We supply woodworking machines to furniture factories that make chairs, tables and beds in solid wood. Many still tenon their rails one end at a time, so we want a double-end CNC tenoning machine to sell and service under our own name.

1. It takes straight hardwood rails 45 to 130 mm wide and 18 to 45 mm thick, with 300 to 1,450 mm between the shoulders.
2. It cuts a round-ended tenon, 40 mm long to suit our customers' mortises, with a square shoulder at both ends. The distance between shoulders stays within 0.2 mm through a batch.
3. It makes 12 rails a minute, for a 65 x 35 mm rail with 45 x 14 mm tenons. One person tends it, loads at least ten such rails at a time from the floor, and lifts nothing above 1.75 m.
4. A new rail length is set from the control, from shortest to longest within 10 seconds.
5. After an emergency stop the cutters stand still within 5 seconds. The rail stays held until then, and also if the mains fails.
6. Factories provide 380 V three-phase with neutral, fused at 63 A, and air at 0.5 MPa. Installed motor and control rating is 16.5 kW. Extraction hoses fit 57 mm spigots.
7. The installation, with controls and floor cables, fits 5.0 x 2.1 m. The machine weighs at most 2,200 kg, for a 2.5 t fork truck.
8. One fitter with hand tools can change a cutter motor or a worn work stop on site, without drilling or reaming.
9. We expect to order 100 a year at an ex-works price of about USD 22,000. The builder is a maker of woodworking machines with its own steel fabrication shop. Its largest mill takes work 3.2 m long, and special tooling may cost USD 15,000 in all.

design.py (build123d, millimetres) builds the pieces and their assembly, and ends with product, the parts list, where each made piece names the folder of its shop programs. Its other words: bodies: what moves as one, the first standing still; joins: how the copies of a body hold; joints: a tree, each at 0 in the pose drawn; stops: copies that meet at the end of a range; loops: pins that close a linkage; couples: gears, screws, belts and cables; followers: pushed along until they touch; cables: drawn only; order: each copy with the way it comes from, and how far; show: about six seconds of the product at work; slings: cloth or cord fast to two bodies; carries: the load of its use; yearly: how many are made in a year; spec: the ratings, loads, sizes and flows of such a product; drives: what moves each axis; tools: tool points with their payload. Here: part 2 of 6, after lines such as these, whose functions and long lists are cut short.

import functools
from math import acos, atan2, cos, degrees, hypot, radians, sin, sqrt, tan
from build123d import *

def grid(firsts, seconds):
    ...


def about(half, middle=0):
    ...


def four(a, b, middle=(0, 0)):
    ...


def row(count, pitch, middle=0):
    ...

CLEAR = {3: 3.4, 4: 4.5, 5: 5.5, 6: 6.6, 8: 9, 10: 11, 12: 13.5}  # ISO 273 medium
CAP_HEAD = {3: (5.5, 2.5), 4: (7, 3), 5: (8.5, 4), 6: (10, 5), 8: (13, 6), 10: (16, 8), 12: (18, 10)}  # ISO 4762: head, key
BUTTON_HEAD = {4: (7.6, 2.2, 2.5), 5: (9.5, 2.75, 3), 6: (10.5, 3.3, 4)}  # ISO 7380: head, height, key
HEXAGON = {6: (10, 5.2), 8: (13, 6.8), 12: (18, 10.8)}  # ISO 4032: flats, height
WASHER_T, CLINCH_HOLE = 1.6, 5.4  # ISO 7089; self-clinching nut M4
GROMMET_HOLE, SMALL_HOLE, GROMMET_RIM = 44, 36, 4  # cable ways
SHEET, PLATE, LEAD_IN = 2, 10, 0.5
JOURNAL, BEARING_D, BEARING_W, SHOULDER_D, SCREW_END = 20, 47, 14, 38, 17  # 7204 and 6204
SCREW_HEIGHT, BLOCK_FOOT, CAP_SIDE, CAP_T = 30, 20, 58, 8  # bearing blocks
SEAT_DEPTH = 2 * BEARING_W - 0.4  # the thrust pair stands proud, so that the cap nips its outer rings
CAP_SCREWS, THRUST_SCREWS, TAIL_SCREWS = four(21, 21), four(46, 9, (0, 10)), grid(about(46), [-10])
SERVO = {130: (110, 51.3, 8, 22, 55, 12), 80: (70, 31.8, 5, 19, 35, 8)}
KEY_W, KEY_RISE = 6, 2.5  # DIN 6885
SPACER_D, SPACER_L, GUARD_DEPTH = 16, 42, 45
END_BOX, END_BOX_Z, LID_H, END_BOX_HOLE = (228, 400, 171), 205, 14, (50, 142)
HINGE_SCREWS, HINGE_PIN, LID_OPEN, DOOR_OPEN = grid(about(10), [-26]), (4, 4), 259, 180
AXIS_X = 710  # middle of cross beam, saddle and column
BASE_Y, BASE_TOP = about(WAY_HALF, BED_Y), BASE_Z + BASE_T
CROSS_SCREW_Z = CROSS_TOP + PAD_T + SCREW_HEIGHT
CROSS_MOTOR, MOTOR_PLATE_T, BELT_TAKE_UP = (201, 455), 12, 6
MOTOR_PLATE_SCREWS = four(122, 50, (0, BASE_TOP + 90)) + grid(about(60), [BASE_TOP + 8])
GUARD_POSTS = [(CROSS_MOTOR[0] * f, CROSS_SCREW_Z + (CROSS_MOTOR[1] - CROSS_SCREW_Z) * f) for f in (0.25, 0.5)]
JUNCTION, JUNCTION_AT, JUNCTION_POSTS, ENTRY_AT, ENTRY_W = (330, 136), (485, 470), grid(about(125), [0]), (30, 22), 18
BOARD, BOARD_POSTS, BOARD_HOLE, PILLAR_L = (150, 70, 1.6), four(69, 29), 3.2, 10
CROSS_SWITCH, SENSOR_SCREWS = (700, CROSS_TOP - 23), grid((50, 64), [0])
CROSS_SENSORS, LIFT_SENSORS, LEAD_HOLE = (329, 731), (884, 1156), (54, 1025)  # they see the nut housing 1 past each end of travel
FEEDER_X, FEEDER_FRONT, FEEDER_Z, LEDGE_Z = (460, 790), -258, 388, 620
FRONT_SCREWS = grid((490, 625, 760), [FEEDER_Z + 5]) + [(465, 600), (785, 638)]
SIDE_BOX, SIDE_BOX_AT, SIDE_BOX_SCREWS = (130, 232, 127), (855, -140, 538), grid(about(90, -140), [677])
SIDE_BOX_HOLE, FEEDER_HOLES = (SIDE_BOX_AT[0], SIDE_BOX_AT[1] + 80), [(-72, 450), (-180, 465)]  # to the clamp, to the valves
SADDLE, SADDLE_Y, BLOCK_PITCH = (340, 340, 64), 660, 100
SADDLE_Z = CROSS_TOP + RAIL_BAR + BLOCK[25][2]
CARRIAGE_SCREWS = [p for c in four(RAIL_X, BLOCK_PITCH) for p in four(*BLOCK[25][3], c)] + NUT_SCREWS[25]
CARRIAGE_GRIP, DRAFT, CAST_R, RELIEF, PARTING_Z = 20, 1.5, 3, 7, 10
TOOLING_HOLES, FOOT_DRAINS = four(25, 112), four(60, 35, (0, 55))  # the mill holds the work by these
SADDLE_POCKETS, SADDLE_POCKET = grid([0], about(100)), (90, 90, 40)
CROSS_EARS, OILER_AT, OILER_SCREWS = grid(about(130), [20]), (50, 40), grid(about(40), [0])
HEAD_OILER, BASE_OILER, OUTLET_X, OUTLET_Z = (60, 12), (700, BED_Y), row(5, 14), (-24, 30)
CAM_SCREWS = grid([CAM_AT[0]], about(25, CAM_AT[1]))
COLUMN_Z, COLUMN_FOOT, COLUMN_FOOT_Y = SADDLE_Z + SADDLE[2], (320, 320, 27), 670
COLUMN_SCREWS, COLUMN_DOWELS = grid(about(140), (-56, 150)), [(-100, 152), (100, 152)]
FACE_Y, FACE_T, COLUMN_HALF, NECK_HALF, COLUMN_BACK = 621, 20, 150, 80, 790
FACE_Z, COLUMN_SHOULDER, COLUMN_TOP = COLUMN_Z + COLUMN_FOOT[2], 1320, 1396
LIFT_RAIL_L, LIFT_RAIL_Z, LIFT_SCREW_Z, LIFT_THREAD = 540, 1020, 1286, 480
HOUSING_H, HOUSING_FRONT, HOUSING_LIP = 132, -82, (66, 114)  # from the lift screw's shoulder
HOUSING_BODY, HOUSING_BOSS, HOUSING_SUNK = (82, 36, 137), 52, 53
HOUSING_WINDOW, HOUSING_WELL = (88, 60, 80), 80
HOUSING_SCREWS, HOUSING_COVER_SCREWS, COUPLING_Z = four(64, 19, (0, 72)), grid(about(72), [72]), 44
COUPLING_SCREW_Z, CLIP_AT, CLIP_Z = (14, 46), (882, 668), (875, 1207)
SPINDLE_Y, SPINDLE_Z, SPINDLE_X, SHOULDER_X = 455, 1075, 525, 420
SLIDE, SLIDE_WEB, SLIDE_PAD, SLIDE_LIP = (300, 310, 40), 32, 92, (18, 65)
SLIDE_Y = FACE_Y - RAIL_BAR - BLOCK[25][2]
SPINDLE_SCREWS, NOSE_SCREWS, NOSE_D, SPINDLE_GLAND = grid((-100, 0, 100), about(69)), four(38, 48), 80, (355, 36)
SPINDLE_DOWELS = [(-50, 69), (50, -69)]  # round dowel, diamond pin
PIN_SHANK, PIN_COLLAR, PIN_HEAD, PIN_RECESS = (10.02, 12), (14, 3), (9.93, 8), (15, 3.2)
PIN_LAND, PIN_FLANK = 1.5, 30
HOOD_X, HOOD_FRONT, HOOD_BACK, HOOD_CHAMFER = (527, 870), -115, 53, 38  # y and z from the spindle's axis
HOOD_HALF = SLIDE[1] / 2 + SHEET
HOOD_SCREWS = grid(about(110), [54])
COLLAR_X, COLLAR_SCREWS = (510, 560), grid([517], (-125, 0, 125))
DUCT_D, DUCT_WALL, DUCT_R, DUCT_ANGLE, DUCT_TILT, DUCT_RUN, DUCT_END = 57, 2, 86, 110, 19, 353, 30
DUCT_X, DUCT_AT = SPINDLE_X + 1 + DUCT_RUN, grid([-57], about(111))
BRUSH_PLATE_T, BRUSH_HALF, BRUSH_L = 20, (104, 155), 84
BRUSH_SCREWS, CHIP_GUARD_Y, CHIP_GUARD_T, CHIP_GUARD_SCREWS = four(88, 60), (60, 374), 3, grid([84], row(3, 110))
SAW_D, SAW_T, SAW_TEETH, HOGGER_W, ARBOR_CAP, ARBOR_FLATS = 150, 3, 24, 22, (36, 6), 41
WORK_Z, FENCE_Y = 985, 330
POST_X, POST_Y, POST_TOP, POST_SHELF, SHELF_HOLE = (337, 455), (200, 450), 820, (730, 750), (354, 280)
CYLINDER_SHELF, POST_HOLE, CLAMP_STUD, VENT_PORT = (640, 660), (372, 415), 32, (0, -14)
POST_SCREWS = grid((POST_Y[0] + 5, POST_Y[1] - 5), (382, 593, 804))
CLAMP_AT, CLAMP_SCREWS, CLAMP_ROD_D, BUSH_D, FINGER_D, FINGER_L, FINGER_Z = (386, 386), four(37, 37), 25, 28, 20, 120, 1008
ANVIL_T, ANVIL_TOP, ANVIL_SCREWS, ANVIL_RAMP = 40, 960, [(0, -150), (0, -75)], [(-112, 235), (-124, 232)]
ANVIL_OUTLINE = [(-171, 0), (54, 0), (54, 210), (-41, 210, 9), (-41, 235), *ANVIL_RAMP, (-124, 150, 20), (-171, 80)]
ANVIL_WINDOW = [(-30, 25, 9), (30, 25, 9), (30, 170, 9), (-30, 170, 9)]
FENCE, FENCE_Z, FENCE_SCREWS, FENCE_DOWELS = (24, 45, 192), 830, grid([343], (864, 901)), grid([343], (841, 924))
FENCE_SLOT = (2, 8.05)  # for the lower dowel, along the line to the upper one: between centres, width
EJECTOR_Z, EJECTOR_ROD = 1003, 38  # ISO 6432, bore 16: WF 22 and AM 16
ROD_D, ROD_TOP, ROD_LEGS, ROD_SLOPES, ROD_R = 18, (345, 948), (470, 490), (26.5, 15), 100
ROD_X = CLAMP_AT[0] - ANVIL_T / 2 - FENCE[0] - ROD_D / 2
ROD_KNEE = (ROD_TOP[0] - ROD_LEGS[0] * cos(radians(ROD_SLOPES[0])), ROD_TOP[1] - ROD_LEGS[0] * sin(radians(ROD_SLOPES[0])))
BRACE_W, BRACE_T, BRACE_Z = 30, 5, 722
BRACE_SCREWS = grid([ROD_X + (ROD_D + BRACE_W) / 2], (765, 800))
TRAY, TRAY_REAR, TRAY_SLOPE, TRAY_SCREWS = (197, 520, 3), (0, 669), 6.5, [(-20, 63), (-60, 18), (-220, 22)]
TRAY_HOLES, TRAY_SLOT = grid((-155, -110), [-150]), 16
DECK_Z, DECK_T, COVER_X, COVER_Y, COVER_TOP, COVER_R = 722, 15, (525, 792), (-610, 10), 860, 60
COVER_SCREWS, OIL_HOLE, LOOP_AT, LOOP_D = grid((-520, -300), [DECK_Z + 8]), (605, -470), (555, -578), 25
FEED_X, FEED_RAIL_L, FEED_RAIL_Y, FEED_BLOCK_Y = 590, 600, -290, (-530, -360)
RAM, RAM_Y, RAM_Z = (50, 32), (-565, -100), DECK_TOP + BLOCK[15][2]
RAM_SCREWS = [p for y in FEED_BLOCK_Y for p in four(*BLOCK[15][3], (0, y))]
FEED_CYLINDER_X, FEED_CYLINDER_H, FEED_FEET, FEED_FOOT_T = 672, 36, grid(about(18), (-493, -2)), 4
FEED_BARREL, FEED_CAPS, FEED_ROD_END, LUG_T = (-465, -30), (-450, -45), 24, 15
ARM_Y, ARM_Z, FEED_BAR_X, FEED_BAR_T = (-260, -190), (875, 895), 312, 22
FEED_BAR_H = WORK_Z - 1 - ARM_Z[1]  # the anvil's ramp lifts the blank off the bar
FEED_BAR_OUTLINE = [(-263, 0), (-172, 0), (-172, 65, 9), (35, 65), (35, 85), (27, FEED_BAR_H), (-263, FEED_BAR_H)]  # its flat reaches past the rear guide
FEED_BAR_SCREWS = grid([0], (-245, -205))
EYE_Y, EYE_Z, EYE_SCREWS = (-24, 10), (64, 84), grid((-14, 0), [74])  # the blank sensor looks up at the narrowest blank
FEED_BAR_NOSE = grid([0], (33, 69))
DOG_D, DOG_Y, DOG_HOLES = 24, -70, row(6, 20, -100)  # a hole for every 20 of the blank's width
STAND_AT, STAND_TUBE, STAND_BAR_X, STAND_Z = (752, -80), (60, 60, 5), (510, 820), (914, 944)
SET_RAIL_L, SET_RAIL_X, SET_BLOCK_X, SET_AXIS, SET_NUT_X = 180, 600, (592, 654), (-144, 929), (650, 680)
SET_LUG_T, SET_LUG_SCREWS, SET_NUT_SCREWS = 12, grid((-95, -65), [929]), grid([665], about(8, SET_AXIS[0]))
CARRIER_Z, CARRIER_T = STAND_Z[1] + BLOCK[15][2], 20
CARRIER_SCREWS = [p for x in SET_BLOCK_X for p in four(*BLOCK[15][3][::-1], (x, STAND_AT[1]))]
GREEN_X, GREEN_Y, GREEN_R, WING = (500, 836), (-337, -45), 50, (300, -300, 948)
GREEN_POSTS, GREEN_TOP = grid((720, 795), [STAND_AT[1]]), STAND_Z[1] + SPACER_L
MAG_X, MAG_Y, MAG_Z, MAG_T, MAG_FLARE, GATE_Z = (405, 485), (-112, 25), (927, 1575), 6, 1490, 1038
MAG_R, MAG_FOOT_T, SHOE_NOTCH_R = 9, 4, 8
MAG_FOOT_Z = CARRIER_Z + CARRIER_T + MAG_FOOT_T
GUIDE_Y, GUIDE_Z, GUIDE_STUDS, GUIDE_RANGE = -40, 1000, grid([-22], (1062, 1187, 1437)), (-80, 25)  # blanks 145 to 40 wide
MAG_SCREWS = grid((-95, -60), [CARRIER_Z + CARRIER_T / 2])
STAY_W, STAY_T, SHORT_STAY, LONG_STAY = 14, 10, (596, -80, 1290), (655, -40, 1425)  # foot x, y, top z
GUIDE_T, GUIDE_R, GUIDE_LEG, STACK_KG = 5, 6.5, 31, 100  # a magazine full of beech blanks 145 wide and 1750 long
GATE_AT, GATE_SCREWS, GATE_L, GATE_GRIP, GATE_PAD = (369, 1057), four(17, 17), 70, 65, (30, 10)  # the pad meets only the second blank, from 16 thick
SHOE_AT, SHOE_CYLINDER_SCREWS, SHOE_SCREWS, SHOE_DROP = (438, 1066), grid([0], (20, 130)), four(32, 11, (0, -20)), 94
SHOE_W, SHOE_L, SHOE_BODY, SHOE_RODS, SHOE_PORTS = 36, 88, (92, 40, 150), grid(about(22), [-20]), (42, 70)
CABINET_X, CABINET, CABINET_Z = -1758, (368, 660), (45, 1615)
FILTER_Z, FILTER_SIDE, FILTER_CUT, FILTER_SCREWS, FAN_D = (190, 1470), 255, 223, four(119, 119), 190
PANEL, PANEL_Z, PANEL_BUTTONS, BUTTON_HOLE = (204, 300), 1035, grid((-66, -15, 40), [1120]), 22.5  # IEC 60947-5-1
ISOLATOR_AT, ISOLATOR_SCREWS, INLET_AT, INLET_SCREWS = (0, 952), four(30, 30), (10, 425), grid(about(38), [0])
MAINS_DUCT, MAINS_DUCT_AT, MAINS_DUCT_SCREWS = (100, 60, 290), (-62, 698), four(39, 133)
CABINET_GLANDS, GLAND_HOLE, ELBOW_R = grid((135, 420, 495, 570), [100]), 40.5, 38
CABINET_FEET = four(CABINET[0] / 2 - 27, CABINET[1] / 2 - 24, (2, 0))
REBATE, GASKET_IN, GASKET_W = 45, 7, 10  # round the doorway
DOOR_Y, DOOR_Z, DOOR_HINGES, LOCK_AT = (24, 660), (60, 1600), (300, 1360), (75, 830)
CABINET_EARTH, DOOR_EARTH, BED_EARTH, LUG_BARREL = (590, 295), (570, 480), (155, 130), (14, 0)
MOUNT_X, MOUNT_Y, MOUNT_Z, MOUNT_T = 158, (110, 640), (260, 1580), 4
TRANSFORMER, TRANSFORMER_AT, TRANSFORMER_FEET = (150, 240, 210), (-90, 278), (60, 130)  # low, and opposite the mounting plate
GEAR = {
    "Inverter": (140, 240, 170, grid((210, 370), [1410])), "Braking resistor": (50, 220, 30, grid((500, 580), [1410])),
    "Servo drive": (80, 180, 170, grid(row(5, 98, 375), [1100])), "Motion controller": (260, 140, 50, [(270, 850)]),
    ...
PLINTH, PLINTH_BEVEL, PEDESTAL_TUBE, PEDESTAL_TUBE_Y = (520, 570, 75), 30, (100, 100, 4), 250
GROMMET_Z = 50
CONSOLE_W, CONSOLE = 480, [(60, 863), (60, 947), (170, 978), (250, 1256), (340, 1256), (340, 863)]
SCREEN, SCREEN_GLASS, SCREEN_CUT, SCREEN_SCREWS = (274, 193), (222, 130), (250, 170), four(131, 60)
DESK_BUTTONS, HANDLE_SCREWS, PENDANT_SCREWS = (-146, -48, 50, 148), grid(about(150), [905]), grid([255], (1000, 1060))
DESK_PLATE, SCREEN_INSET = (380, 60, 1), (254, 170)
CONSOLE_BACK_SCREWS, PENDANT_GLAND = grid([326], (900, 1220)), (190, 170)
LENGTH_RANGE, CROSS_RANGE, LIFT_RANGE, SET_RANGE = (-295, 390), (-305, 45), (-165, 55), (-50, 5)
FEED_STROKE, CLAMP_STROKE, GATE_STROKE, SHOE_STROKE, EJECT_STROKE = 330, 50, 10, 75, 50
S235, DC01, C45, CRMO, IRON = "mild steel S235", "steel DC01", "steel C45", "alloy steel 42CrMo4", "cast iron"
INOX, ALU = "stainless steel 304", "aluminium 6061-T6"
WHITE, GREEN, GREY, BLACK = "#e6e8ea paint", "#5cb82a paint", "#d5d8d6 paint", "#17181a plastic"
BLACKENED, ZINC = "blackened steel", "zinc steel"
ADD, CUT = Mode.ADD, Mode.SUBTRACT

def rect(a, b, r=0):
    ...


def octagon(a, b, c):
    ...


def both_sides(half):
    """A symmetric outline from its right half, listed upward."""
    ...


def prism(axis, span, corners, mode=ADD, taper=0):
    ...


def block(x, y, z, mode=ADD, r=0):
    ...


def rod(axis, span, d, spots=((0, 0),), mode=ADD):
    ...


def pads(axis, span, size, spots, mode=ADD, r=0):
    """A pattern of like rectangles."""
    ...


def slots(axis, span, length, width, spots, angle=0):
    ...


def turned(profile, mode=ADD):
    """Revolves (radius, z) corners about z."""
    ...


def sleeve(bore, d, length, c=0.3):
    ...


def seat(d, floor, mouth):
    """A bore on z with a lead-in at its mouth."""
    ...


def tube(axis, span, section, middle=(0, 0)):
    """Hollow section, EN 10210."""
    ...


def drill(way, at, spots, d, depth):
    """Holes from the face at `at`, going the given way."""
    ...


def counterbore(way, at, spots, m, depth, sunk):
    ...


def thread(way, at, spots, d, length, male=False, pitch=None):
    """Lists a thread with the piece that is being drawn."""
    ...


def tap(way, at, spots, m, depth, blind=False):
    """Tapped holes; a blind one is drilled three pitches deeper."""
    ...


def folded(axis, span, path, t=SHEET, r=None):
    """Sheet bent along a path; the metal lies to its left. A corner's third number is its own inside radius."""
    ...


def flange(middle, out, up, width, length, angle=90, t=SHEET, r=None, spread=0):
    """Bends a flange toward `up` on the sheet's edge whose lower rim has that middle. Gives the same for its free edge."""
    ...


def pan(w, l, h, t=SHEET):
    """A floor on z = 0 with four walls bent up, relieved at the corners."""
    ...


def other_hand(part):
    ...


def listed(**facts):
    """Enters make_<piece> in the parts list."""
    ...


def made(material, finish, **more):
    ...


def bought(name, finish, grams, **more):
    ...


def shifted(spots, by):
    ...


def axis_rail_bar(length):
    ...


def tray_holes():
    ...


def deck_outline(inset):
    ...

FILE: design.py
@made(S235, WHITE)
def make_cross_motor_plate():
    pilot, half, m = SERVO[130][:3]
    (x, z), t, w = CROSS_MOTOR, MOTOR_PLATE_T, COLUMN_HALF - 5
    with BuildPart() as p:
        prism("y", about(t / 2), [(-w, BASE_TOP - 6, 5), (x + 75, BASE_TOP - 6, 8), (x + 75, z + 72, 8), (w, z + 72, 20), (w, 655, 5), (-w, 655, 5)])
        slots("y", about(t / 2), BELT_TAKE_UP, pilot + 0.4, [CROSS_MOTOR])
        slots("y", about(t / 2), BELT_TAKE_UP, CLEAR[m], four(half, half, CROSS_MOTOR))
        rod("y", about(t / 2), 26, [(0, CROSS_SCREW_Z)], CUT)
        tap("+y", -t / 2, GUARD_POSTS, 6, t)
        tap("+y", -t / 2, shifted(CROSS_EARS, (0, SADDLE_Z)), 5, t)
        drill("+y", -t / 2, MOTOR_PLATE_SCREWS, CLEAR[8], t)
    return p.part


def cross_belt_span():
    return hypot(CROSS_MOTOR[0], CROSS_SCREW_Z - CROSS_MOTOR[1])


@made("free-cutting steel 11SMnPb30", ZINC)
def make_guard_spacer():
    with BuildPart() as p:
        sleeve(CLEAR[6], SPACER_D, GUARD_DEPTH)
    return p.part


@made(DC01, GREEN)
def make_belt_guard():
    span = cross_belt_span()
    with BuildPart() as p:
        pan(340, 92, GUARD_DEPTH + SHEET)
        drill("+z", 0, [(hypot(x, z - CROSS_SCREW_Z) - span / 2, 0) for x, z in GUARD_POSTS], CLEAR[6], SHEET)
    return p.part


@made(DC01, WHITE)
def make_junction_cover():
    w, l = JUNCTION
    with BuildPart() as p:
        pan(w, l, SPACER_L + SHEET)
        drill("+z", 0, JUNCTION_POSTS, CLEAR[6], SHEET)
        slots("x", about(w / 2), 2 * ENTRY_AT[1], ENTRY_W, grid(about(ENTRY_AT[0]), [SPACER_L + SHEET]), 90)  # cable entries
    return p.part


@made("FR4", "green")
def make_terminal_board():
    w, l, t = BOARD
    with BuildPart() as p:
        block(about(w / 2), about(l / 2), (0, t))
        drill("-z", t, BOARD_POSTS, BOARD_HOLE, t)
    return p.part


@made(DC01, GREEN)
def make_front_panel():
    (x0, x1), step = FEEDER_X, COVER_X[0] + SHEET
    with BuildPart() as p:
        prism("y", about(SHEET / 2), [(x0, FEEDER_Z - 3, 2), (x1 + 2, FEEDER_Z - 3, 2), (x1 + 2, 650, 2), (step, 650, 2), (step, LEDGE_Z + 8), (x0, LEDGE_Z + 8, 2)])
        drill("+y", -SHEET / 2, FRONT_SCREWS, CLEAR[5], SHEET)
    return p.part


@made(DC01, GREEN)
def make_post_panel():
    with BuildPart() as p:
        prism("x", about(SHEET / 2), rect((POST_Y[0] - 2, POST_Y[1] + 2), (BASE_TOP + 1, POST_TOP), 2))
        drill("+x", -SHEET / 2, POST_SCREWS, CLEAR[5], SHEET)
    return p.part


@made(DC01, GREEN)
def make_side_box():
    w, l, h = SIDE_BOX
    screws = shifted(SIDE_BOX_SCREWS, (-SIDE_BOX_AT[1], -SIDE_BOX_AT[2]))
    with BuildPart() as p:
        pan(w, l, h)
        pads("x", (-w / 2, SHEET - w / 2), (24, 36), screws, r=5)
        drill("+x", -w / 2, screws, CLEAR[6], SHEET)
        drill("+z", 0, grid([0], about(SIDE_BOX_HOLE[1] - SIDE_BOX_AT[1])), 36, SHEET)  # hoses and drain
    return p.part


# ================================================================ saddle and column
def cast_pocket(span, corners):
    """A pocket with draft and a rounded floor, from its floor to past its mouth."""
    with BuildPart(mode=Mode.PRIVATE) as sand:
        prism("z", span, corners, taper=-2 * DRAFT)
        fillet(sand.edges().filter_by_position(Axis.Z, *about(0.01, span[0])), CAST_R)
    add(sand.part, mode=CUT)


def saddle_casting(stock=0):
    """The saddle as it is cast, with that much stock on its machined faces."""
    w, l, h = SADDLE
    for end in (h + stock, -stock):
        prism("z", (PARTING_Z, end), rect(about(w / 2), about(l / 2 + 5), 8), taper=DRAFT)
    for x, y in SADDLE_POCKETS:
        for span in ((h - SADDLE_POCKET[2], h + 5), (RELIEF, -5)):
            cast_pocket(span, rect(about(SADDLE_POCKET[0] / 2, x), about(SADDLE_POCKET[1] / 2, y), 12))


@made(IRON, WHITE)
def make_saddle():
    w, l, h = SADDLE
    with BuildPart() as p:
        saddle_casting()
        block(about(w), about(l / 2), (0, h), Mode.INTERSECT)
        counterbore("-z", h, CARRIAGE_SCREWS, 8, h, h - CARRIAGE_GRIP)
        tap("-z", h, COLUMN_SCREWS, 12, 25, blind=True)
        drill("-z", h, COLUMN_DOWELS, 10, 20)  # H7
        drill("-z", h, TOOLING_HOLES, CLEAR[6], h)
        tap("+y", -l / 2, CROSS_EARS + shifted(OILER_SCREWS, OILER_AT), 5, 12, blind=True)
        tap("-y", l / 2, CROSS_EARS, 5, 12, blind=True)
        tap("+z", 0, CAM_SCREWS + [(-x, y) for x, y in CAM_SCREWS], 5, 12, blind=True)
    return p.part


@made(S235, BLACKENED)
def make_trip_cam():
    with BuildPart() as p:
        prism("x", about(6), both_sides([(38, -12), (50, 0)]))
        drill("-z", 0, grid([0], about(25)), CLEAR[5], 12)
    return p.part


@made(S235, WHITE)
def make_column_foot():
    w, l, h = COLUMN_FOOT
    with BuildPart() as p:
        block(about(w / 2), about(l / 2, COLUMN_FOOT_Y - SADDLE_Y), (0, h))
        counterbore("-z", h, COLUMN_SCREWS, 12, h, 13)
        drill("-z", h, COLUMN_DOWELS, 10, h)  # H7
        drill("-z", h, FOOT_DRAINS, CLEAR[6], h)
    return p.part


@made(S235, WHITE)
def make_column_face():
    t, ears = FACE_T, grid([FACE_T / 2], (FACE_Z + 22, *CLIP_Z, COLUMN_SHOULDER - 22))
    with BuildPart() as p:
        prism("y", (0, t), both_sides([(COLUMN_HALF, FACE_Z), (COLUMN_HALF, COLUMN_SHOULDER, 4), (NECK_HALF, COLUMN_SHOULDER, 10), (NECK_HALF, COLUMN_TOP)]))
        tap("+y", 0, shifted(HOUSING_SCREWS, (0, LIFT_SCREW_Z)), 10, t)
        tap("+y", 0, shifted(TAIL_SCREWS, (0, LIFT_SCREW_Z - LIFT_THREAD)), 8, t)
        tap("+y", 0, [(s * x, z) for x, _ in SENSOR_SCREWS for s, z in grid((-1, 1), LIFT_SENSORS)], 4, 10, blind=True)
        tap("-x", COLUMN_HALF, ears, 5, 12, blind=True)
        tap("+x", -COLUMN_HALF, ears, 5, 12, blind=True)
        drill("+y", 0, grid(about(LEAD_HOLE[0]), LEAD_HOLE[1:]), SMALL_HOLE, t)  # sensor leads
    return p.part


@made(S235, WHITE)
def make_column_spine():
    """A channel that narrows toward the top."""
    h, r = COLUMN_TOP - 6 - FACE_Z, 12
    low, high = COLUMN_HALF - PLATE - r, NECK_HALF - PLATE - r
    with BuildPart() as p:
        prism("y", (-PLATE, 0), both_sides([(low, 0), (high, h)]))
        for s in (-1, 1):
            flange((s * (low + high) / 2, 0, h / 2), (s * h, 0, low - high), (0, -1, 0), hypot(h, low - high) - 5, COLUMN_BACK - FACE_Y - FACE_T - PLATE - r, t=PLATE, r=r)
        drill("-y", 0, [(0, 160)], 70, PLATE)  # hand hole and cable way
    return p.part


@made(S235, WHITE)
def make_column_cap():
    with BuildPart() as p:
        depth = COLUMN_BACK - FACE_Y - FACE_T
        prism("z", (-6, 0), both_sides([(NECK_HALF, 0), (NECK_HALF, depth, 22)]))
    return p.part


@made(S235, WHITE)
def make_lift_rail_bar():
    return axis_rail_bar(LIFT_RAIL_L)


def housing_casting(stock=0):
    """The motor housing as it is cast: parted at its back, with the window drawn toward the front."""
    w, h, z = HOUSING_WINDOW
    half, bottom, top = HOUSING_BODY
    prism("y", (SCREW_HEIGHT, HOUSING_FRONT - stock), rect(about(half), (bottom, top), 5), taper=DRAFT)
    prism("y", (SCREW_HEIGHT, -36), rect(about(HOUSING_BOSS), (-10, bottom + 10), 10), taper=DRAFT)
    prism("y", (SCREW_HEIGHT, HOUSING_LIP[0]), both_sides([(half, HOUSING_LIP[1]), (half, top, 5)]), taper=DRAFT)
    prism("y", (SCREW_HEIGHT, HOUSING_FRONT - 5), rect(about(w / 2), about(h / 2, z), 8), CUT, taper=-DRAFT)
    if stock:
        pad = (SCREW_HEIGHT, SCREW_HEIGHT + stock)
        prism("y", pad, rect(about(half), (bottom, top), 5), taper=10)
        prism("y", pad, rect(about(HOUSING_BOSS), (-10, bottom + 10), 10), taper=10)
        prism("y", pad, rect(about(w / 2), about(h / 2, z), 8), CUT, taper=-10)


@made(IRON, WHITE)
def make_motor_housing():
    pilot, half, m = SERVO[130][:3]
    with BuildPart() as p:
        housing_casting()
        split(bisect_by=Plane.XY.offset(HOUSING_H), keep=Keep.BOTTOM)
        seat(pilot, HOUSING_H - 6, HOUSING_H)
        rod("z", (SEAT_DEPTH, HOUSING_H), HOUSING_WELL, mode=CUT)
        seat(BEARING_D, 0, SEAT_DEPTH)  # H7
        rod("z", (-10, 0), SHOULDER_D, mode=CUT)
        tap("-z", SEAT_DEPTH, CAP_SCREWS, 5, 11, blind=True)
        tap("-z", HOUSING_H, four(half, half), m, 19, blind=True)
        counterbore("+y", HOUSING_FRONT, HOUSING_SCREWS, 10, SCREW_HEIGHT - HOUSING_FRONT, HOUSING_SUNK)
        tap("+y", HOUSING_FRONT, HOUSING_COVER_SCREWS, 5, 12, blind=True)
    return p.part


@made(DC01, GREEN)
def make_housing_cover():
    with BuildPart() as p:
        folded("z", (HOUSING_BODY[1] + 2, 121), [(-79, -SHEET), (-62, -SHEET), (-50, -14), (50, -14), (62, -SHEET), (79, -SHEET)])
        drill("+y", -SHEET, HOUSING_COVER_SCREWS, CLEAR[5], SHEET)
    return p.part


# ================================================================ head
def slide_casting(stock=0):
    """The head slide as it is cast, back on z = 0: web, spindle pad and two lips for the hood."""
    w, l, t = SLIDE
    lip, reach = SLIDE_LIP
    for end in (reach, -stock):
        prism("z", (PARTING_Z, end), rect(about(w / 2 + 5.5), about(l / 2 + 5.5), 4), taper=DRAFT)
    valley = [(SLIDE_PAD - stock / 8, t + stock), (SLIDE_PAD + 1, SLIDE_WEB, CAST_R), (l / 2 - lip, SLIDE_WEB, CAST_R), (l / 2 - lip + 1, reach)]
    prism("x", about(w), both_sides(valley), CUT)
    for y in {y for _, y in TOOLING_HOLES}:
        cast_pocket((RELIEF, -5), rect(about(45), about(20, y), 12))


@made(IRON, WHITE)
def make_head_slide():
    w, l, t = SLIDE
    with BuildPart() as p:
        slide_casting()
        block(about(w / 2), about(l / 2), (0, SLIDE_LIP[1]), Mode.INTERSECT)
        counterbore("-z", t, CARRIAGE_SCREWS, 8, t, t - CARRIAGE_GRIP)
        tap("-z", t, SPINDLE_SCREWS, 8, 16, blind=True)
        drill("-z", t, SPINDLE_DOWELS, 10, 18)  # H7
        drill("-z", t, SPINDLE_DOWELS[1:], *PIN_RECESS)  # the spindle's foot shuts the pin's collar in
        drill("-z", t, TOOLING_HOLES, CLEAR[6], t)
        for way, s in (("-", 1), ("+", -1)):
            tap(way + "y", s * l / 2, HOOD_SCREWS, 5, 11, blind=True)
            tap(way + "x", s * w / 2, grid(about(l / 2 - 10), [16]) + shifted(OILER_SCREWS, HEAD_OILER), 5, 11, blind=True)
    return p.part


def hood_section(grow=0):
    front, half, c = HOOD_FRONT - grow, HOOD_HALF + grow, HOOD_CHAMFER
    return [(HOOD_BACK, half), (front + c, half), (front, half - c), (front, c - half), (front + c, -half), (HOOD_BACK, -half)]


def hood_screws():
    return [(AXIS_X + x, SLIDE_Y - SPINDLE_Y - out) for x, out in HOOD_SCREWS]


@made(DC01, GREEN)
def make_hood_shell():
    with BuildPart() as p:
        folded("x", HOOD_X, hood_section())
        drill("-z", HOOD_HALF, hood_screws(), CLEAR[5], 2 * HOOD_HALF)
    return p.part


@made(DC01, GREEN)
def make_hood_end():
    with BuildPart() as p:
        prism("x", about(SHEET / 2), [(*c, 2 * SHEET) for c in hood_section()])
        rod("x", about(SHEET / 2), DUCT_D + 0.4, DUCT_AT, CUT)
        slots("x", about(SHEET / 2), 80, 9, grid([-55], row(7, 19)))  # cooling air
        slots("x", about(SHEET / 2), 50, 30, [(HOOD_BACK - 5, 0)])  # spindle cable
    return p.part


@made(DC01, GREEN)
def make_hood_collar():
    front, half = HOOD_FRONT - SHEET, HOOD_HALF + SHEET
    with BuildPart() as p:
        folded("x", COLLAR_X, [(HOOD_BACK, half), (front, half), (front, -half), (HOOD_BACK, -half)])
        drill("+y", front, COLLAR_SCREWS, CLEAR[5], SHEET)
    return p.part


@made(S235, GREEN)
def make_dust_duct():
    with BuildPart() as p:
        with BuildLine():
            run = Line((-DUCT_RUN, 0), (0, 0))
            elbow = JernArc(run @ 1, run % 1, DUCT_R, DUCT_ANGLE)
            Line(elbow @ 1, elbow @ 1 + (elbow % 1) * DUCT_END)
        with BuildSketch(Plane.YZ.offset(-DUCT_RUN)):
            Circle(DUCT_D / 2)
            Circle(DUCT_D / 2 - DUCT_WALL, mode=CUT)
        sweep()
    return p.part


@made(ALU, "aluminium")
def make_brush_plate():
    t, rear = BRUSH_PLATE_T, BRUSH_HALF[0] + 4
    with BuildPart() as p:
        prism("x", (-t, 0), rect((HOOD_FRONT, rear), about(HOOD_HALF), 4))
        rod("x", (-t, 0), NOSE_D + 1, mode=CUT)
        rod("x", (-t, 0), DUCT_D - 2 * DUCT_WALL, DUCT_AT, CUT)
        drill("+x", -t, NOSE_SCREWS, CLEAR[6], t)
        tap("+x", -t, BRUSH_SCREWS + CHIP_GUARD_SCREWS, 5, t)
        tap("+y", HOOD_FRONT, shifted(COLLAR_SCREWS, (-SPINDLE_X, 0)), 5, 12, blind=True)
    return p.part


@made(S235, GREEN)
def make_chip_guard():
    """Screens the column's open side; it lies behind the brush plate, clear of the blank's end."""
    (front, rear), z = CHIP_GUARD_Y, HOOD_HALF
    with BuildPart() as p:
        prism("x", (0, CHIP_GUARD_T), [(front, -z, 4), (rear - 40, -z, 10), (rear, 90 - z, 10), (rear, z - 90, 10), (rear - 40, z, 10), (front, z, 4)])
        drill("+x", 0, CHIP_GUARD_SCREWS, CLEAR[5], CHIP_GUARD_T)
    return p.part


def keyway(d, span, w=KEY_W):
    block((0, d / 2 + KEY_RISE + 0.3), about(w / 2 + 0.02), span, CUT)


@made(CRMO, "steel")
def make_arbor_cap():
    with BuildPart() as p:
        sleeve(CLEAR[10], *ARBOR_CAP)
    return p.part


# ================================================================ clamp and discharge
@made("structural steel S355", "steel")
def make_anvil_right():
    top = ANVIL_TOP - POST_SHELF[1]
    with BuildPart() as p:
        prism("x", about(ANVIL_T / 2), ANVIL_OUTLINE)
        prism("x", about(ANVIL_T / 2), ANVIL_WINDOW, CUT)
        seat(BUSH_D, ANVIL_WINDOW[2][1], top)  # H7
        seat(BUSH_D, ANVIL_WINDOW[0][1], 0)  # H7
        tap("+z", 0, ANVIL_SCREWS, 10, 18, blind=True)
        tap("+x", -ANVIL_T / 2, shifted(FENCE_SCREWS, (-CLAMP_AT[1], -POST_SHELF[1])), 10, 20, blind=True)
        drill("+x", -ANVIL_T / 2, shifted(FENCE_DOWELS, (-CLAMP_AT[1], -POST_SHELF[1])), 8, ANVIL_T)  # H7
    return p.part


@made("structural steel S355", "steel")
def make_anvil_left():
    return other_hand(make_anvil_right())


@made(C45, "steel")
def make_fence():
    w, l, h = FENCE
    with BuildPart() as p:
        block(about(w / 2), (0, l), (0, h))
        drill("+x", -w / 2, shifted(FENCE_SCREWS, (-FENCE_Y, -FENCE_Z)), CLEAR[10], w)
        lower, upper = shifted(FENCE_DOWELS, (-FENCE_Y, -FENCE_Z))
        drill("+x", -w / 2, [upper], 8, w)  # H7
        slots("x", about(w / 2), *FENCE_SLOT, [lower], 90)
        tap("+x", -w / 2, shifted([ROD_TOP], (-FENCE_Y, -FENCE_Z)), 6, w)
        drill("-y", l, [(0, EJECTOR_Z - FENCE_Z)], 16, l)  # M16 x 1.5, the nose of an ISO 6432 cylinder
    return p.part

@made(CRMO, "chrome")
def make_clamp_rod():
    """Origin on the finger's axis; two bushes take the finger's moment, and the stud at its foot screws into the piston rod."""
    r, foot = CLAMP_ROD_D / 2 - 0.02, CYLINDER_SHELF[0] + 24 - FINGER_Z
    tip = foot - CLAMP_STUD
    with BuildPart() as p:
        turned([(0, tip), (6.5, tip), (8, tip + 1.5), (8, foot - 4), (6.5, foot - 4), (6.5, foot), (r - 1, foot), (r, foot + 1), (r, -20), (18, -20), (18, 23), (17, 24), (0, 24)])
        rod("y", about(18), FINGER_D, mode=CUT)  # H7
        tap("-z", 24, [(0, 0)], 8, 20)
    return p.part


@made(CRMO, "steel")
def make_clamp_finger():
    r = FINGER_D / 2 - 0.02
    with BuildPart() as p:
        turned([(0, -24), (r - 1, -24), (r, -23), (r, FINGER_L - 1), (r - 1, FINGER_L), (0, FINGER_L)])
    return p.part


def rod_end():
    """The lower end of the slide rod, with z along it."""
    a = radians(ROD_SLOPES[1])
    return Pos(ROD_X, ROD_KNEE[0] - ROD_LEGS[1] * cos(a), ROD_KNEE[1] - ROD_LEGS[1] * sin(a)) * Rot(ROD_SLOPES[1] - 90, 0, 0)


@made(INOX, "stainless steel")
def make_slide_rod():
    """Origin at the knee."""
    upper, lower = (Vector(0, cos(radians(a)), sin(radians(a))) for a in ROD_SLOPES)
    top = upper * (ROD_LEGS[0] + ROD_D)
    with BuildPart() as p:
        with BuildLine():
            FilletPolyline(top, (0, 0, 0), -lower * ROD_LEGS[1], radius=ROD_R)
        with BuildSketch(Plane(top, z_dir=upper)):
            Circle(ROD_D / 2)
        sweep()
        rod("x", about(ROD_D), CLEAR[6], [tuple(upper * ROD_LEGS[0])[1:]], CUT)
        for d, depth in ((6, 13), (5, 16)):  # M6
            rod(Plane(-lower * ROD_LEGS[1], z_dir=lower), (0, depth), d, mode=CUT)
    return p.part


@made(INOX, "stainless steel")
def make_rod_brace():
    with BuildPart() as p:
        folded("x", about(BRACE_W / 2), [(ROD_KNEE[0] - POST_Y[0] - 75, BRACE_Z), (0, BRACE_Z), (0, POST_TOP - 4)], BRACE_T, 7)
        drill("-y", 0, [(0, z) for _, z in BRACE_SCREWS], CLEAR[6], BRACE_T)
    return p.part


@made(ALU, "aluminium")
def make_stop_finger():
    with BuildPart() as p:
        prism("z", (0, 12), both_sides([(7, -70, 4), (18, -10, 20), (18, 10, 20), (7, 62, 4)]))
        rod("z", (0, 12), ROD_D + 0.4, mode=CUT)
        tap("-x", 18, [(0, 6)], 6, 12)
    return p.part


@made(S235, WHITE)
def make_tray_right():
    """Origin at the rear end of the wall that it is screwed on by."""
    w, l, t = TRAY
    with BuildPart() as p:
        folded("y", (-l, 0), [(t - w, -25), (t - w, -t), (0, -t), (0, 34)], t)
        pads("x", (-t, 0), (26, 56), [(TRAY_SCREWS[0][0], 48)], r=4)
        slots("x", (-t, 0), TRAY_SLOT, CLEAR[5], shifted(TRAY_SCREWS[:1], (0, -TRAY_SLOT / 4)), 90)
        drill("-x", 0, TRAY_SCREWS[1:], CLEAR[5], t)
        drill("-z", 0, TRAY_HOLES, CLEAR[6], t)
    return p.part


@made(S235, WHITE)
def make_tray_left():
    return other_hand(make_tray_right())


# ================================================================ feeder
@made(S235, BLACKENED)
def make_feed_ram():
    with BuildPart() as p:
        block(about(RAM[0] / 2), RAM_Y, (0, RAM[1]))
        drill("-z", RAM[1], RAM_SCREWS, CLEAR[5], RAM[1])
    return p.part


@made(S235, BLACKENED)
def make_ram_lug():
    with BuildPart() as p:
        block((FEED_X - RAM[0] / 2 - FEED_CYLINDER_X, 22), (0, LUG_T), about(20))
        drill("+y", 0, [(0, 0)], CLEAR[12], LUG_T)
    return p.part


@made(S235, BLACKENED)
def make_ram_riser():
    with BuildPart() as p:
        block(about(15), about((ARM_Y[1] - ARM_Y[0]) / 2), (0, ARM_Z[0] - RAM_Z - RAM[1]))
    return p.part


@made(S235, BLACKENED)
def make_feed_arm():
    t = ARM_Z[1] - ARM_Z[0]
    with BuildPart() as p:
        block((-FEED_BAR_T / 2, FEED_X + 25 - FEED_BAR_X), ARM_Y, about(t / 2))
        drill("-z", t / 2, FEED_BAR_SCREWS, CLEAR[8], t)
    return p.part


@made(ALU, "aluminium")
def make_feed_bar():
    with BuildPart() as p:
        prism("x", about(FEED_BAR_T / 2), FEED_BAR_OUTLINE)
        tap("+z", 0, FEED_BAR_SCREWS, 8, 18, blind=True)
        tap("-z", FEED_BAR_H, grid([0], DOG_HOLES), 8, 16, blind=True)
        tap("+y", FEED_BAR_OUTLINE[0][0], FEED_BAR_NOSE, 8, 12, blind=True)
        tap("+x", -FEED_BAR_T / 2, EYE_SCREWS, 4, FEED_BAR_T)
    return p.part


@made(C45, BLACKENED)
def make_feed_dog():
    r = DOG_D / 2
    with BuildPart() as p:
        turned([(4.5, 0), (r - 0.5, 0), (r, 0.5), (r, 23.5), (r - 0.5, 24), (7.5, 24), (7.5, 12), (4.5, 12)])
    return p.part


@made(DC01, WHITE)
def make_feed_cover_wall_right():
    with BuildPart() as p:
        folded("z", (DECK_Z, COVER_TOP - SHEET), [c if len(c) == 2 else (*c[:2], c[2] - SHEET) for c in deck_outline(0)])
        drill("+x", COVER_X[0], COVER_SCREWS + tray_holes()[:1], CLEAR[5], SHEET)
        drill("-x", COVER_X[1], COVER_SCREWS, CLEAR[5], SHEET)
    return p.part


@made(DC01, WHITE)
def make_feed_cover_wall_left():
    return other_hand(make_feed_cover_wall_right())


@made(DC01, WHITE)
def make_feed_cover_top():
    with BuildPart() as p:
        prism("z", about(SHEET / 2), deck_outline(0))
        drill("-z", SHEET / 2, [OIL_HOLE], CLEAR[6], SHEET)  # for oiling the feed rail
        block(about(20, FEED_X), (ARM_Y[0] - 10, 50), about(SHEET), CUT, r=5)  # the ram's riser
        block(about(33, STAND_AT[0]), (-220, 50), about(SHEET), CUT, r=5)  # stand and hoses
    return p.part


@made(DC01, GREEN)
def make_slide_cover_wall_right():
    (x0, x1), (y0, y1), (tip, wing_y, wing_top) = GREEN_X, GREEN_Y, WING
    with BuildPart() as p:
        folded("z", (COVER_TOP, GREEN_TOP), [(tip, wing_y), (x0, wing_y), (x0, y0), (x1, y0, GREEN_R - SHEET), (x1, y1)])
        block((tip, x0 + 10), (wing_y - 10, wing_y + 10), (wing_top, GREEN_TOP), CUT)
        drill("-x", x1, [SET_AXIS], 24, SHEET)
    return p.part


@made(DC01, GREEN)
def make_slide_cover_wall_left():
    return other_hand(make_slide_cover_wall_right())


@made(S235, GREEN)
def make_wing_rib():
    tip, root = WING[0] + 4, GREEN_X[1] - SHEET
    with BuildPart() as p:
        prism("z", about(2.5), [(tip, 0), (root - 14, 0), (root, 14), (root, 28), (GREEN_X[0], 28), (tip, 10, 3)])
    return p.part


@made(DC01, GREEN)
def make_slide_cover_top():
    (x0, x1), (y0, y1), notch = GREEN_X, GREEN_Y, (SET_NUT_X[1] + SET_RANGE[1] + 5, -168)
    with BuildPart() as p:
        prism("z", about(SHEET / 2), [(x0, y0, 2 * SHEET), (x1, y0, GREEN_R), (x1, y1), (notch[0], y1, 4), (*notch, 4), (x0, notch[1], 4)])
        drill("-z", SHEET / 2, GREEN_POSTS, CLEAR[6], SHEET)
    return p.part


# ================================================================ magazine
@made(ALU, "aluminium")
def make_magazine_carrier():
    t, x = CARRIER_T, MAG_X[1] + MAG_T
    with BuildPart() as p:
        block((x, SET_NUT_X[1]), (-163, -30), about(t / 2), r=3)
        drill("-z", t / 2, CARRIER_SCREWS + SET_NUT_SCREWS, CLEAR[5], t)
        tap("+x", x, [(y, 0) for y, _ in MAG_SCREWS], 6, 15, blind=True)
    return p.part


@made("brass C360", "brass", threads=[])
def make_setting_nut():
    l, top = SET_NUT_X[1] - SET_NUT_X[0], CARRIER_Z - SET_AXIS[1]
    with BuildPart() as p:
        block(about(l / 2), about(15), (-14, top))
        tap("+x", -l / 2, [(0, 0)], 12, l)
        tap("-z", top, [(0, y - SET_AXIS[0]) for _, y in SET_NUT_SCREWS], 5, 13, blind=True)
    return p.part


@made(C45, "steel", threads=[])
def make_setting_screw():
    """Origin at the shoulder that bears on the lug; the nut runs between the other shoulder and a stop washer."""
    stop, tip = SET_NUT_X[1] + SET_RANGE[1] - STAND_BAR_X[1], SET_NUT_X[0] + SET_RANGE[0] - STAND_BAR_X[1]
    with BuildPart() as p:
        turned([(0, tip), (5, tip), (6, tip + 1), (6, stop - 4), (4.7, stop - 4), (4.7, stop), (9, stop), (9, -0.1), (5.97, -0.1), (5.97, 51.5), (5.47, 52), (0, 52)])
        thread("+z", tip, [(0, 0)], 12, stop - 4 - tip, male=True)
        tap("+z", tip, [(0, 0)], 5, 11, blind=True)
    return p.part


@made("brass C360", "brass")
def make_setting_lug():
    with BuildPart() as p:
        prism("x", (0, SET_LUG_T), rect((SET_AXIS[0] - 16, STAND_AT[1] + 30), about(15)))
        drill("-x", SET_LUG_T, [(SET_AXIS[0], 0)], 12, SET_LUG_T)  # H7
        counterbore("-x", SET_LUG_T, [(y, 0) for y, _ in SET_LUG_SCREWS], 6, SET_LUG_T, 6)
    return p.part


@made("free-cutting steel 11SMnPb30", BLACKENED)
def make_setting_knob():
    with BuildPart() as p:
        turned([(6, 0), (10.5, 0), (11, 0.5), (11, 15), (18, 15), (18, 22.5), (17.5, 23), (6, 23)])
        tap("+y", -11, [(0, 10)], 4, 8)
    return p.part


def shoe_notch(span):
    """The shoe rises through both guides to the foot of the stack."""
    prism("y", span, rect(about(SHOE_W / 2 + 2, SHOE_AT[0]), (GUIDE_Z - 10, SHOE_AT[1] - SHOE_DROP + SHOE_STROKE + SHOE_NOTCH_R), SHOE_NOTCH_R), CUT)


@made(INOX, "stainless steel")
def make_magazine_wall_right():
    """End wall and rear guide of the stack; the lowest blank leaves under the rear guide."""
    (x0, x1), (y0, y1), t = MAG_X, MAG_Y, MAG_T
    with BuildPart() as p:
        folded("z", (GATE_Z, MAG_Z[1]), [(x0, y1), (x1, y1), (x1, y1 - 12)], t, MAG_R)
        prism("x", (x1, x1 + t), [(y0, MAG_Z[0], 4), (y1 - 12, MAG_Z[0], 4), (y1 - 12, MAG_FLARE + 55), (y0, MAG_FLARE + 55, 6)])
        shoe_notch((y1, y1 + t))
        slots("x", (x1, x1 + t), GUIDE_RANGE[1] - GUIDE_RANGE[0], CLEAR[6], shifted(GUIDE_STUDS, (sum(GUIDE_RANGE) / 2, 0)))
        drill("+x", x1, MAG_SCREWS, CLEAR[6], t)
    return p.part


@made(INOX, "stainless steel")
def make_magazine_wall_left():
    return other_hand(make_magazine_wall_right())


@made(INOX, "stainless steel")
def make_magazine_foot():
    with BuildPart() as p:
        block((MAG_X[1] + MAG_T, SET_NUT_X[1]), (-122, -30), about(MAG_FOOT_T / 2), r=2)
        drill("-z", MAG_FOOT_T / 2, CARRIER_SCREWS, CLEAR[5], MAG_FOOT_T)
    return p.part


def stay(foot, top):
    run, rise = foot - MAG_X[1] - MAG_T, top - MAG_FOOT_Z
    with BuildPart() as p:
        prism("y", about(STAY_T / 2), [(run - STAY_W, 0), (run, 0), (4, rise), (0, rise), (0, rise * (run - STAY_W) / (run - 4))])
    return p.part


@made(INOX, "stainless steel")
def make_short_stay():
    return stay(*SHORT_STAY[::2])


@made(INOX, "stainless steel")
def make_long_stay():
    return stay(*LONG_STAY[::2])


@made(INOX, "stainless steel")
def make_front_guide_right():
    """Slides in the wall's slots to suit the blank's width; its top flares toward the operator."""
    (x0, x1), t = MAG_X, GUIDE_T
    flare, tab, (low, high) = (x0, x1 - 14), GATE_AT[0] - 23, about(25, GATE_AT[1])
    with BuildPart() as p:
        folded("z", (GUIDE_Z, MAG_FLARE - 10), [(x0, -t), (x1, -t), (x1, GUIDE_LEG)], t, GUIDE_R)
        prism("y", (-t, 0), rect(flare, (MAG_FLARE - 10, MAG_FLARE)))
        flange((sum(flare) / 2, 0, MAG_FLARE), (0, 0, 1), (0, -1, 0), flare[1] - x0, 58, 25, t, GUIDE_R)
        prism("y", (-t, 0), [(tab, low, 3), (x0 + 4, low), (x0 + 4, high + 60), (tab, high, 3)])  # the gate's bracket
        pads("y", (-t, 0), (GATE_PAD[0] + 3, GATE_PAD[1] + 3), [GATE_AT], CUT, r=3)
        shoe_notch((-t, 0))
        tap("+y", -t, shifted(GATE_SCREWS, GATE_AT), 4, t)
        tap("+y", -t, shifted(SHOE_CYLINDER_SCREWS, SHOE_AT), 5, t)
        drill("-x", x1, shifted(GUIDE_STUDS, (-GUIDE_Y, 0)), 6, t)  # clinch studs
    return p.part


@made(INOX, "stainless steel")
def make_front_guide_left():
    return other_hand(make_front_guide_right())


@made(INOX, "stainless steel")
def make_shoe():
    with BuildPart() as p:
        prism("z", (-PLATE, 0), both_sides([(42, -SHOE_BODY[1], 4), (42, -2, 2), (SHOE_W / 2, -2, 2), (SHOE_W / 2, SHOE_L, 4)]))
        drill("-z", 0, SHOE_SCREWS, CLEAR[6], PLATE)
    return p.part


# ================================================================ cabinet
@made(DC01, GREY)
def make_cabinet_front():
    """Front wall, with the door's rebate on the left."""
    half = CABINET[0] / 2
    with BuildPart() as p:
        folded("z", CABINET_Z, [(-half, REBATE), (-half, 0), (half, 0), (half, CABINET[1] - SHEET)])
        pads("y", (0, SHEET), (FILTER_CUT, FILTER_CUT), grid([0], FILTER_Z), CUT, r=1)
        drill("+y", 0, PANEL_BUTTONS, BUTTON_HOLE, SHEET)
        drill("+y", 0, [ISOLATOR_AT], 56, SHEET)
        drill("+y", 0, [INLET_AT], SMALL_HOLE, SHEET)
        filters = [s for z in FILTER_Z for s in shifted(FILTER_SCREWS, (0, z))]
        drill("+y", 0, filters + shifted(ISOLATOR_SCREWS, ISOLATOR_AT) + shifted(INLET_SCREWS, INLET_AT), CLEAR[4], SHEET)
        drill("+y", 0, shifted(MAINS_DUCT_SCREWS, MAINS_DUCT_AT), CLEAR[4], SHEET)
        drill("-x", half, CABINET_GLANDS, GLAND_HOLE, SHEET)
    return p.part


@made(DC01, GREY)
def make_cabinet_back():
    half = CABINET[0] / 2
    with BuildPart() as p:
        folded("z", CABINET_Z, [(half, 0), (-half, 0), (-half, -REBATE)])
        drill("-y", 0, [(-half - LID_H - b, z + a) for z in DOOR_HINGES for a, b in HINGE_SCREWS], CLINCH_HOLE, SHEET)
    return p.part


def cabinet_plate():
    """Fills the walls all round, and is seam-welded to them."""
    block(about(CABINET[0] / 2 - SHEET), about(CABINET[1] / 2 - SHEET), (0, SHEET), r=SHEET)


@made(DC01, GREY)
def make_cabinet_end():
    """The roof."""
    with BuildPart() as p:
        cabinet_plate()
    return p.part


@made(DC01, GREY)
def make_cabinet_floor():
    with BuildPart() as p:
        cabinet_plate()
        drill("+z", 0, CABINET_FEET, CLEAR[12], SHEET)  # an M12 floor anchor passes down through each foot
    return p.part


@made(DC01, GREY)
def make_cabinet_lip():
    """The door's rebate above and below the doorway."""
    with BuildPart() as p:
        block((0, SHEET), about(CABINET[1] / 2 - REBATE), (0, REBATE))
    return p.part


@made(S235, GREY)
def make_cabinet_foot():
    with BuildPart() as p:
        tube("z", (0, CABINET_Z[0]), (40, 40, 3))
    return p.part


@made(S235, GREY)
def make_transformer_bearer():
    with BuildPart() as p:
        block(about(CABINET[0] / 2 - 12), about(15), (0, PLATE))
        tap("-z", PLATE, grid(about(TRANSFORMER_FEET[0], TRANSFORMER_AT[0]), [0]), 6, PLATE)
    return p.part


def gear_screws(name):
    return grid([0], about(GEAR[name][1] / 2 + 9))


@made(DC01, GREY)
def make_mounting_plate():
    depth = CABINET[0] / 2 - SHEET - MOUNT_X
    with BuildPart() as p:
        folded("z", MOUNT_Z, [(depth, MOUNT_Y[1]), (0, MOUNT_Y[1]), (0, MOUNT_Y[0]), (depth, MOUNT_Y[0])], MOUNT_T)
        tap("+x", 0, [s for name, (*_, places) in GEAR.items() for at in places for s in shifted(gear_screws(name), at)], 4, MOUNT_T)
        drill("+x", 0, [CABINET_EARTH], 6, MOUNT_T)  # clinch stud
    return p.part


@made(DC01, GREY)
def make_cabinet_door():
    w, h, middle = DOOR_Y[1] - DOOR_Y[0], DOOR_Z[1] - DOOR_Z[0], (-sum(DOOR_Y) / 2, -sum(DOOR_Z) / 2)
    with BuildPart() as p:
        pan(w, h, LID_H)
        drill("+z", 0, shifted([LOCK_AT], middle), BUTTON_HOLE, SHEET)
        drill("+z", 0, [(w / 2 + b, z + middle[1] + a) for z in DOOR_HINGES for a, b in HINGE_SCREWS], CLINCH_HOLE, SHEET)
        drill("+z", 0, shifted([DOOR_EARTH], middle), 6, SHEET)  # clinch stud
    return p.part


@made("aluminium 5052-H32", "#3f6c80 paint")
def make_switch_panel():
    with BuildPart() as p:
        pads("y", (-1, 0), PANEL, [(0, 0)], r=3)
        drill("-y", 0, shifted(PANEL_BUTTONS, (0, -PANEL_Z)), BUTTON_HOLE, 1)
        isolator = (ISOLATOR_AT[0], ISOLATOR_AT[1] - PANEL_Z)
        drill("-y", 0, [isolator], 56, 1)
        drill("-y", 0, shifted(ISOLATOR_SCREWS, isolator), CLEAR[4], 1)
    return p.part


# ================================================================ pedestal
@made(S235, WHITE)
def make_plinth():
    """Top on z = 0; each side slopes at 45 degrees, then drops to the floor."""
    (w, l, h), bevel, t = PLINTH, PLINTH_BEVEL, 3
    back = 2 * t * tan(radians(22.5))
    a, b, slope = w / 2 - bevel - back, l / 2 - bevel - back, bevel * sqrt(2) - 2 * back
    with BuildPart() as p:
        prism("z", (-t, 0), octagon(a, b, 1))
        for x, y in ((1, 0), (-1, 0), (0, 1), (0, -1)):
            width, spread = 2 * (b if x else a) - 2, slope / sqrt(2)
            edge = flange((a * x, b * y, 0), (x, y, 0), (0, 0, -1), width, slope, 45, t, spread=spread)
            flange(*edge, width + 2 * spread, h - bevel - back, 45, t)
        drill("-z", 0, [(0, PEDESTAL_TUBE_Y - l / 2)], 30, t)  # drain
    return p.part


@made(S235, WHITE)
def make_pedestal_post():
    with BuildPart() as p:
        tube("z", (0, CONSOLE[0][1] - PLINTH[2]), PEDESTAL_TUBE)
        drill("-y", PEDESTAL_TUBE[1] / 2, [(0, GROMMET_Z)], GROMMET_HOLE, PEDESTAL_TUBE[2])  # conduit
    return p.part


def console_plane(k):
    """The outside of the console's desk (1) or screen face (2), about its middle."""
    a, b = Vector(0, *CONSOLE[k]), Vector(0, *CONSOLE[k + 1])
    return Plane((a + b) / 2, (1, 0, 0), Vector(1, 0, 0).cross(b - a))


@made(DC01, WHITE)
def make_console_face():
    with BuildPart() as p:
        folded("x", about(CONSOLE_W / 2), CONSOLE[4::-1])
        rod(console_plane(1), (-SHEET, 0), BUTTON_HOLE, grid(DESK_BUTTONS, [0]), CUT)
        pads(console_plane(2), (-SHEET, 0), SCREEN_CUT, [(0, 0)], CUT, r=1)
        rod(console_plane(2), (-SHEET, 0), CLEAR[4], SCREEN_SCREWS, CUT)
        drill("+y", CONSOLE[0][0], HANDLE_SCREWS, CLEAR[6], SHEET)
    return p.part


@made("aluminium 5052-H32", "#a9b8c4 paint")
def make_desk_plate():
    w, h, t = DESK_PLATE
    with BuildPart() as p:
        prism("z", (0, t), both_sides([(w / 2, -h / 2, 3), (w / 2, h / 2, 25)]))
        drill("+z", 0, grid(DESK_BUTTONS, [0]), BUTTON_HOLE, t)
    return p.part


def console_side():
    prism("x", about(SHEET / 2), [(*c, r) for c, r in zip(CONSOLE, (0, 2 * SHEET, SHEET, 2 * SHEET, 0, 0))])
    drill("+x", -SHEET / 2, CONSOLE_BACK_SCREWS, CLEAR[4], SHEET)


@made(DC01, WHITE)
def make_console_side():
    with BuildPart() as p:
        console_side()
    return p.part


@made(DC01, WHITE)
def make_console_pendant_side():
    with BuildPart() as p:
        console_side()
        drill("+x", -SHEET / 2, PENDANT_SCREWS, CLEAR[4], SHEET)
    return p.part


@made(S235, WHITE)
def make_console_floor():
    with BuildPart() as p:
        block(about(CONSOLE_W / 2), (CONSOLE[0][0] + SHEET, CONSOLE[5][0]), (0, 3))
        drill("+z", 0, [(0, PEDESTAL_TUBE_Y)], GROMMET_HOLE, 3)
        drill("+z", 0, [PENDANT_GLAND], BUTTON_HOLE, 3)
    return p.part


@made(DC01, WHITE)
def make_console_back():
    half, y = CONSOLE_W / 2, CONSOLE[5][0]
    with BuildPart() as p:
        folded("z", (CONSOLE[5][1] + 4, CONSOLE[4][1] - 3), [(half, y - 24), (half, y), (-half, y), (-half, y - 24)])
        drill("+x", -half, CONSOLE_BACK_SCREWS, CLINCH_HOLE, CONSOLE_W)
    return p.part


# ================================================================ bought: fasteners
def hexagon(span, flats, mode=ADD):
    r = flats / sqrt(3)
    prism("z", span, [(r * cos(radians(a)), r * sin(radians(a))) for a in range(0, 360, 60)], mode)


def shank(m, length):
    return [(0, -length), (m / 2 - 0.5, -length), (m / 2, 0.5 - length), (m / 2, 0)]


def make_cap_screw(m, length):
    head, key = CAP_HEAD[m]
    with BuildPart() as p:
        turned(shank(m, length) + [(head / 2, 0), (head / 2, m), (0, m)])
        hexagon((m / 2, m), key, CUT)
    return p.part


def make_button_screw(m, length):
    head, h, key = BUTTON_HEAD[m]
    with BuildPart() as p:
        turned(shank(m, length) + [(head / 2, 0), (0.45 * head, 0.4 * h), (0.22 * head, h), (0, h)])
        hexagon((h / 3, h), key, CUT)
    return p.part


def make_set_screw(m, length):
    with BuildPart() as p:
        turned(shank(m, length) + [(0, 0)])
        hexagon((-m / 2, 0), m / 2, CUT)
    return p.part


def make_hex_bolt(m, length):
    with BuildPart() as p:
        turned(shank(m, length) + [(0, 0)])
        hexagon((0, 7.5), HEXAGON[m][0])
    return p.part


def make_hex_nut(m):
    with BuildPart() as p:
        hexagon((0, HEXAGON[m][1]), HEXAGON[m][0])
        rod("z", (0, HEXAGON[m][1]), m, mode=CUT)
    return p.part


def make_washer(m):
    with BuildPart() as p:
        turned(rect((m / 2 + 0.2, m), (0, WASHER_T)))
    return p.part


def locking_nut(m):
    flats, h = HEXAGON[m]
    with BuildPart() as p:
        hexagon((0, h), flats)
        turned([(0, h), (0.47 * flats, h), (0.4 * flats, h + 0.3 * m), (0, h + 0.3 * m)])
        rod("z", (0, h + m), m, mode=CUT)
    return p.part


@listed(bought="ISO7040 M8")
def make_motor_nut():
    return locking_nut(8)


@listed(bought="ISO4035 M12x1.25")
def make_rod_nut():
    with BuildPart() as p:
        hexagon((0, 6), HEXAGON[12][0])
        rod("z", (0, 6), 12, mode=CUT)
    return p.part


@listed(bought="ISO4035 M16")
def make_clamp_nut():
    with BuildPart() as p:
        hexagon((0, 8), 24)
        rod("z", (0, 8), 16, mode=CUT)
    return p.part


@listed(bought="CLINCH M4")
def make_clinch_nut():
    with BuildPart() as p:
        turned([(2, -0.9), (CLINCH_HOLE / 2, -0.9), (CLINCH_HOLE / 2, 0), (3.95, 0), (3.95, 2), (2, 2)])
    return p.part


def parallel_pin(d, length):
    r, c = d / 2, d / 10
    with BuildPart() as p:
        turned([(0, 0), (r - c, 0), (r, c), (r, length - c), (r - c, length), (0, length)])
    return p.part


@listed(bought="ISO2338 10x40")
def make_dowel():
    return parallel_pin(10, 40)


@listed(bought="ISO2338 10x24")
def make_spindle_dowel():
    return parallel_pin(10, 24)


@bought("diamond locating pin with collar, hardened, shank 10 p6 x 12, collar 14 x 3, head 9.93 x 8", "steel", 14)
def make_diamond_pin():
    """Origin under the collar; the head's two lands face along y, and it is relieved along x."""
    (shank, length), (collar, t), (head, height) = PIN_SHANK, PIN_COLLAR, PIN_HEAD
    r, c, slope = head / 2, 2 * LEAD_IN, tan(radians(PIN_FLANK))
    ridge = PIN_LAND / 2 + sqrt(r ** 2 - (PIN_LAND / 2) ** 2) * slope
    with BuildPart() as p:
        turned([(0, t), (r, t), (r, t + height - c), (r - c, t + height), (0, t + height)])
        prism("z", (t, t + height), [(ridge, 0), (0, ridge / slope), (-ridge, 0), (0, -ridge / slope)], Mode.INTERSECT)
        turned([(0, -length), (shank / 2 - c, -length), (shank / 2, c - length), (shank / 2, 0), (collar / 2, 0), (collar / 2, t), (0, t)])
    return p.part


@listed(bought="ISO2338 8x40")
def make_fence_dowel():
    return parallel_pin(8, 40)


@listed(bought="STUD M6x20")
def make_clinch_stud():
    with BuildPart() as p:
        rod("z", (0, 20), 6)
    return p.part
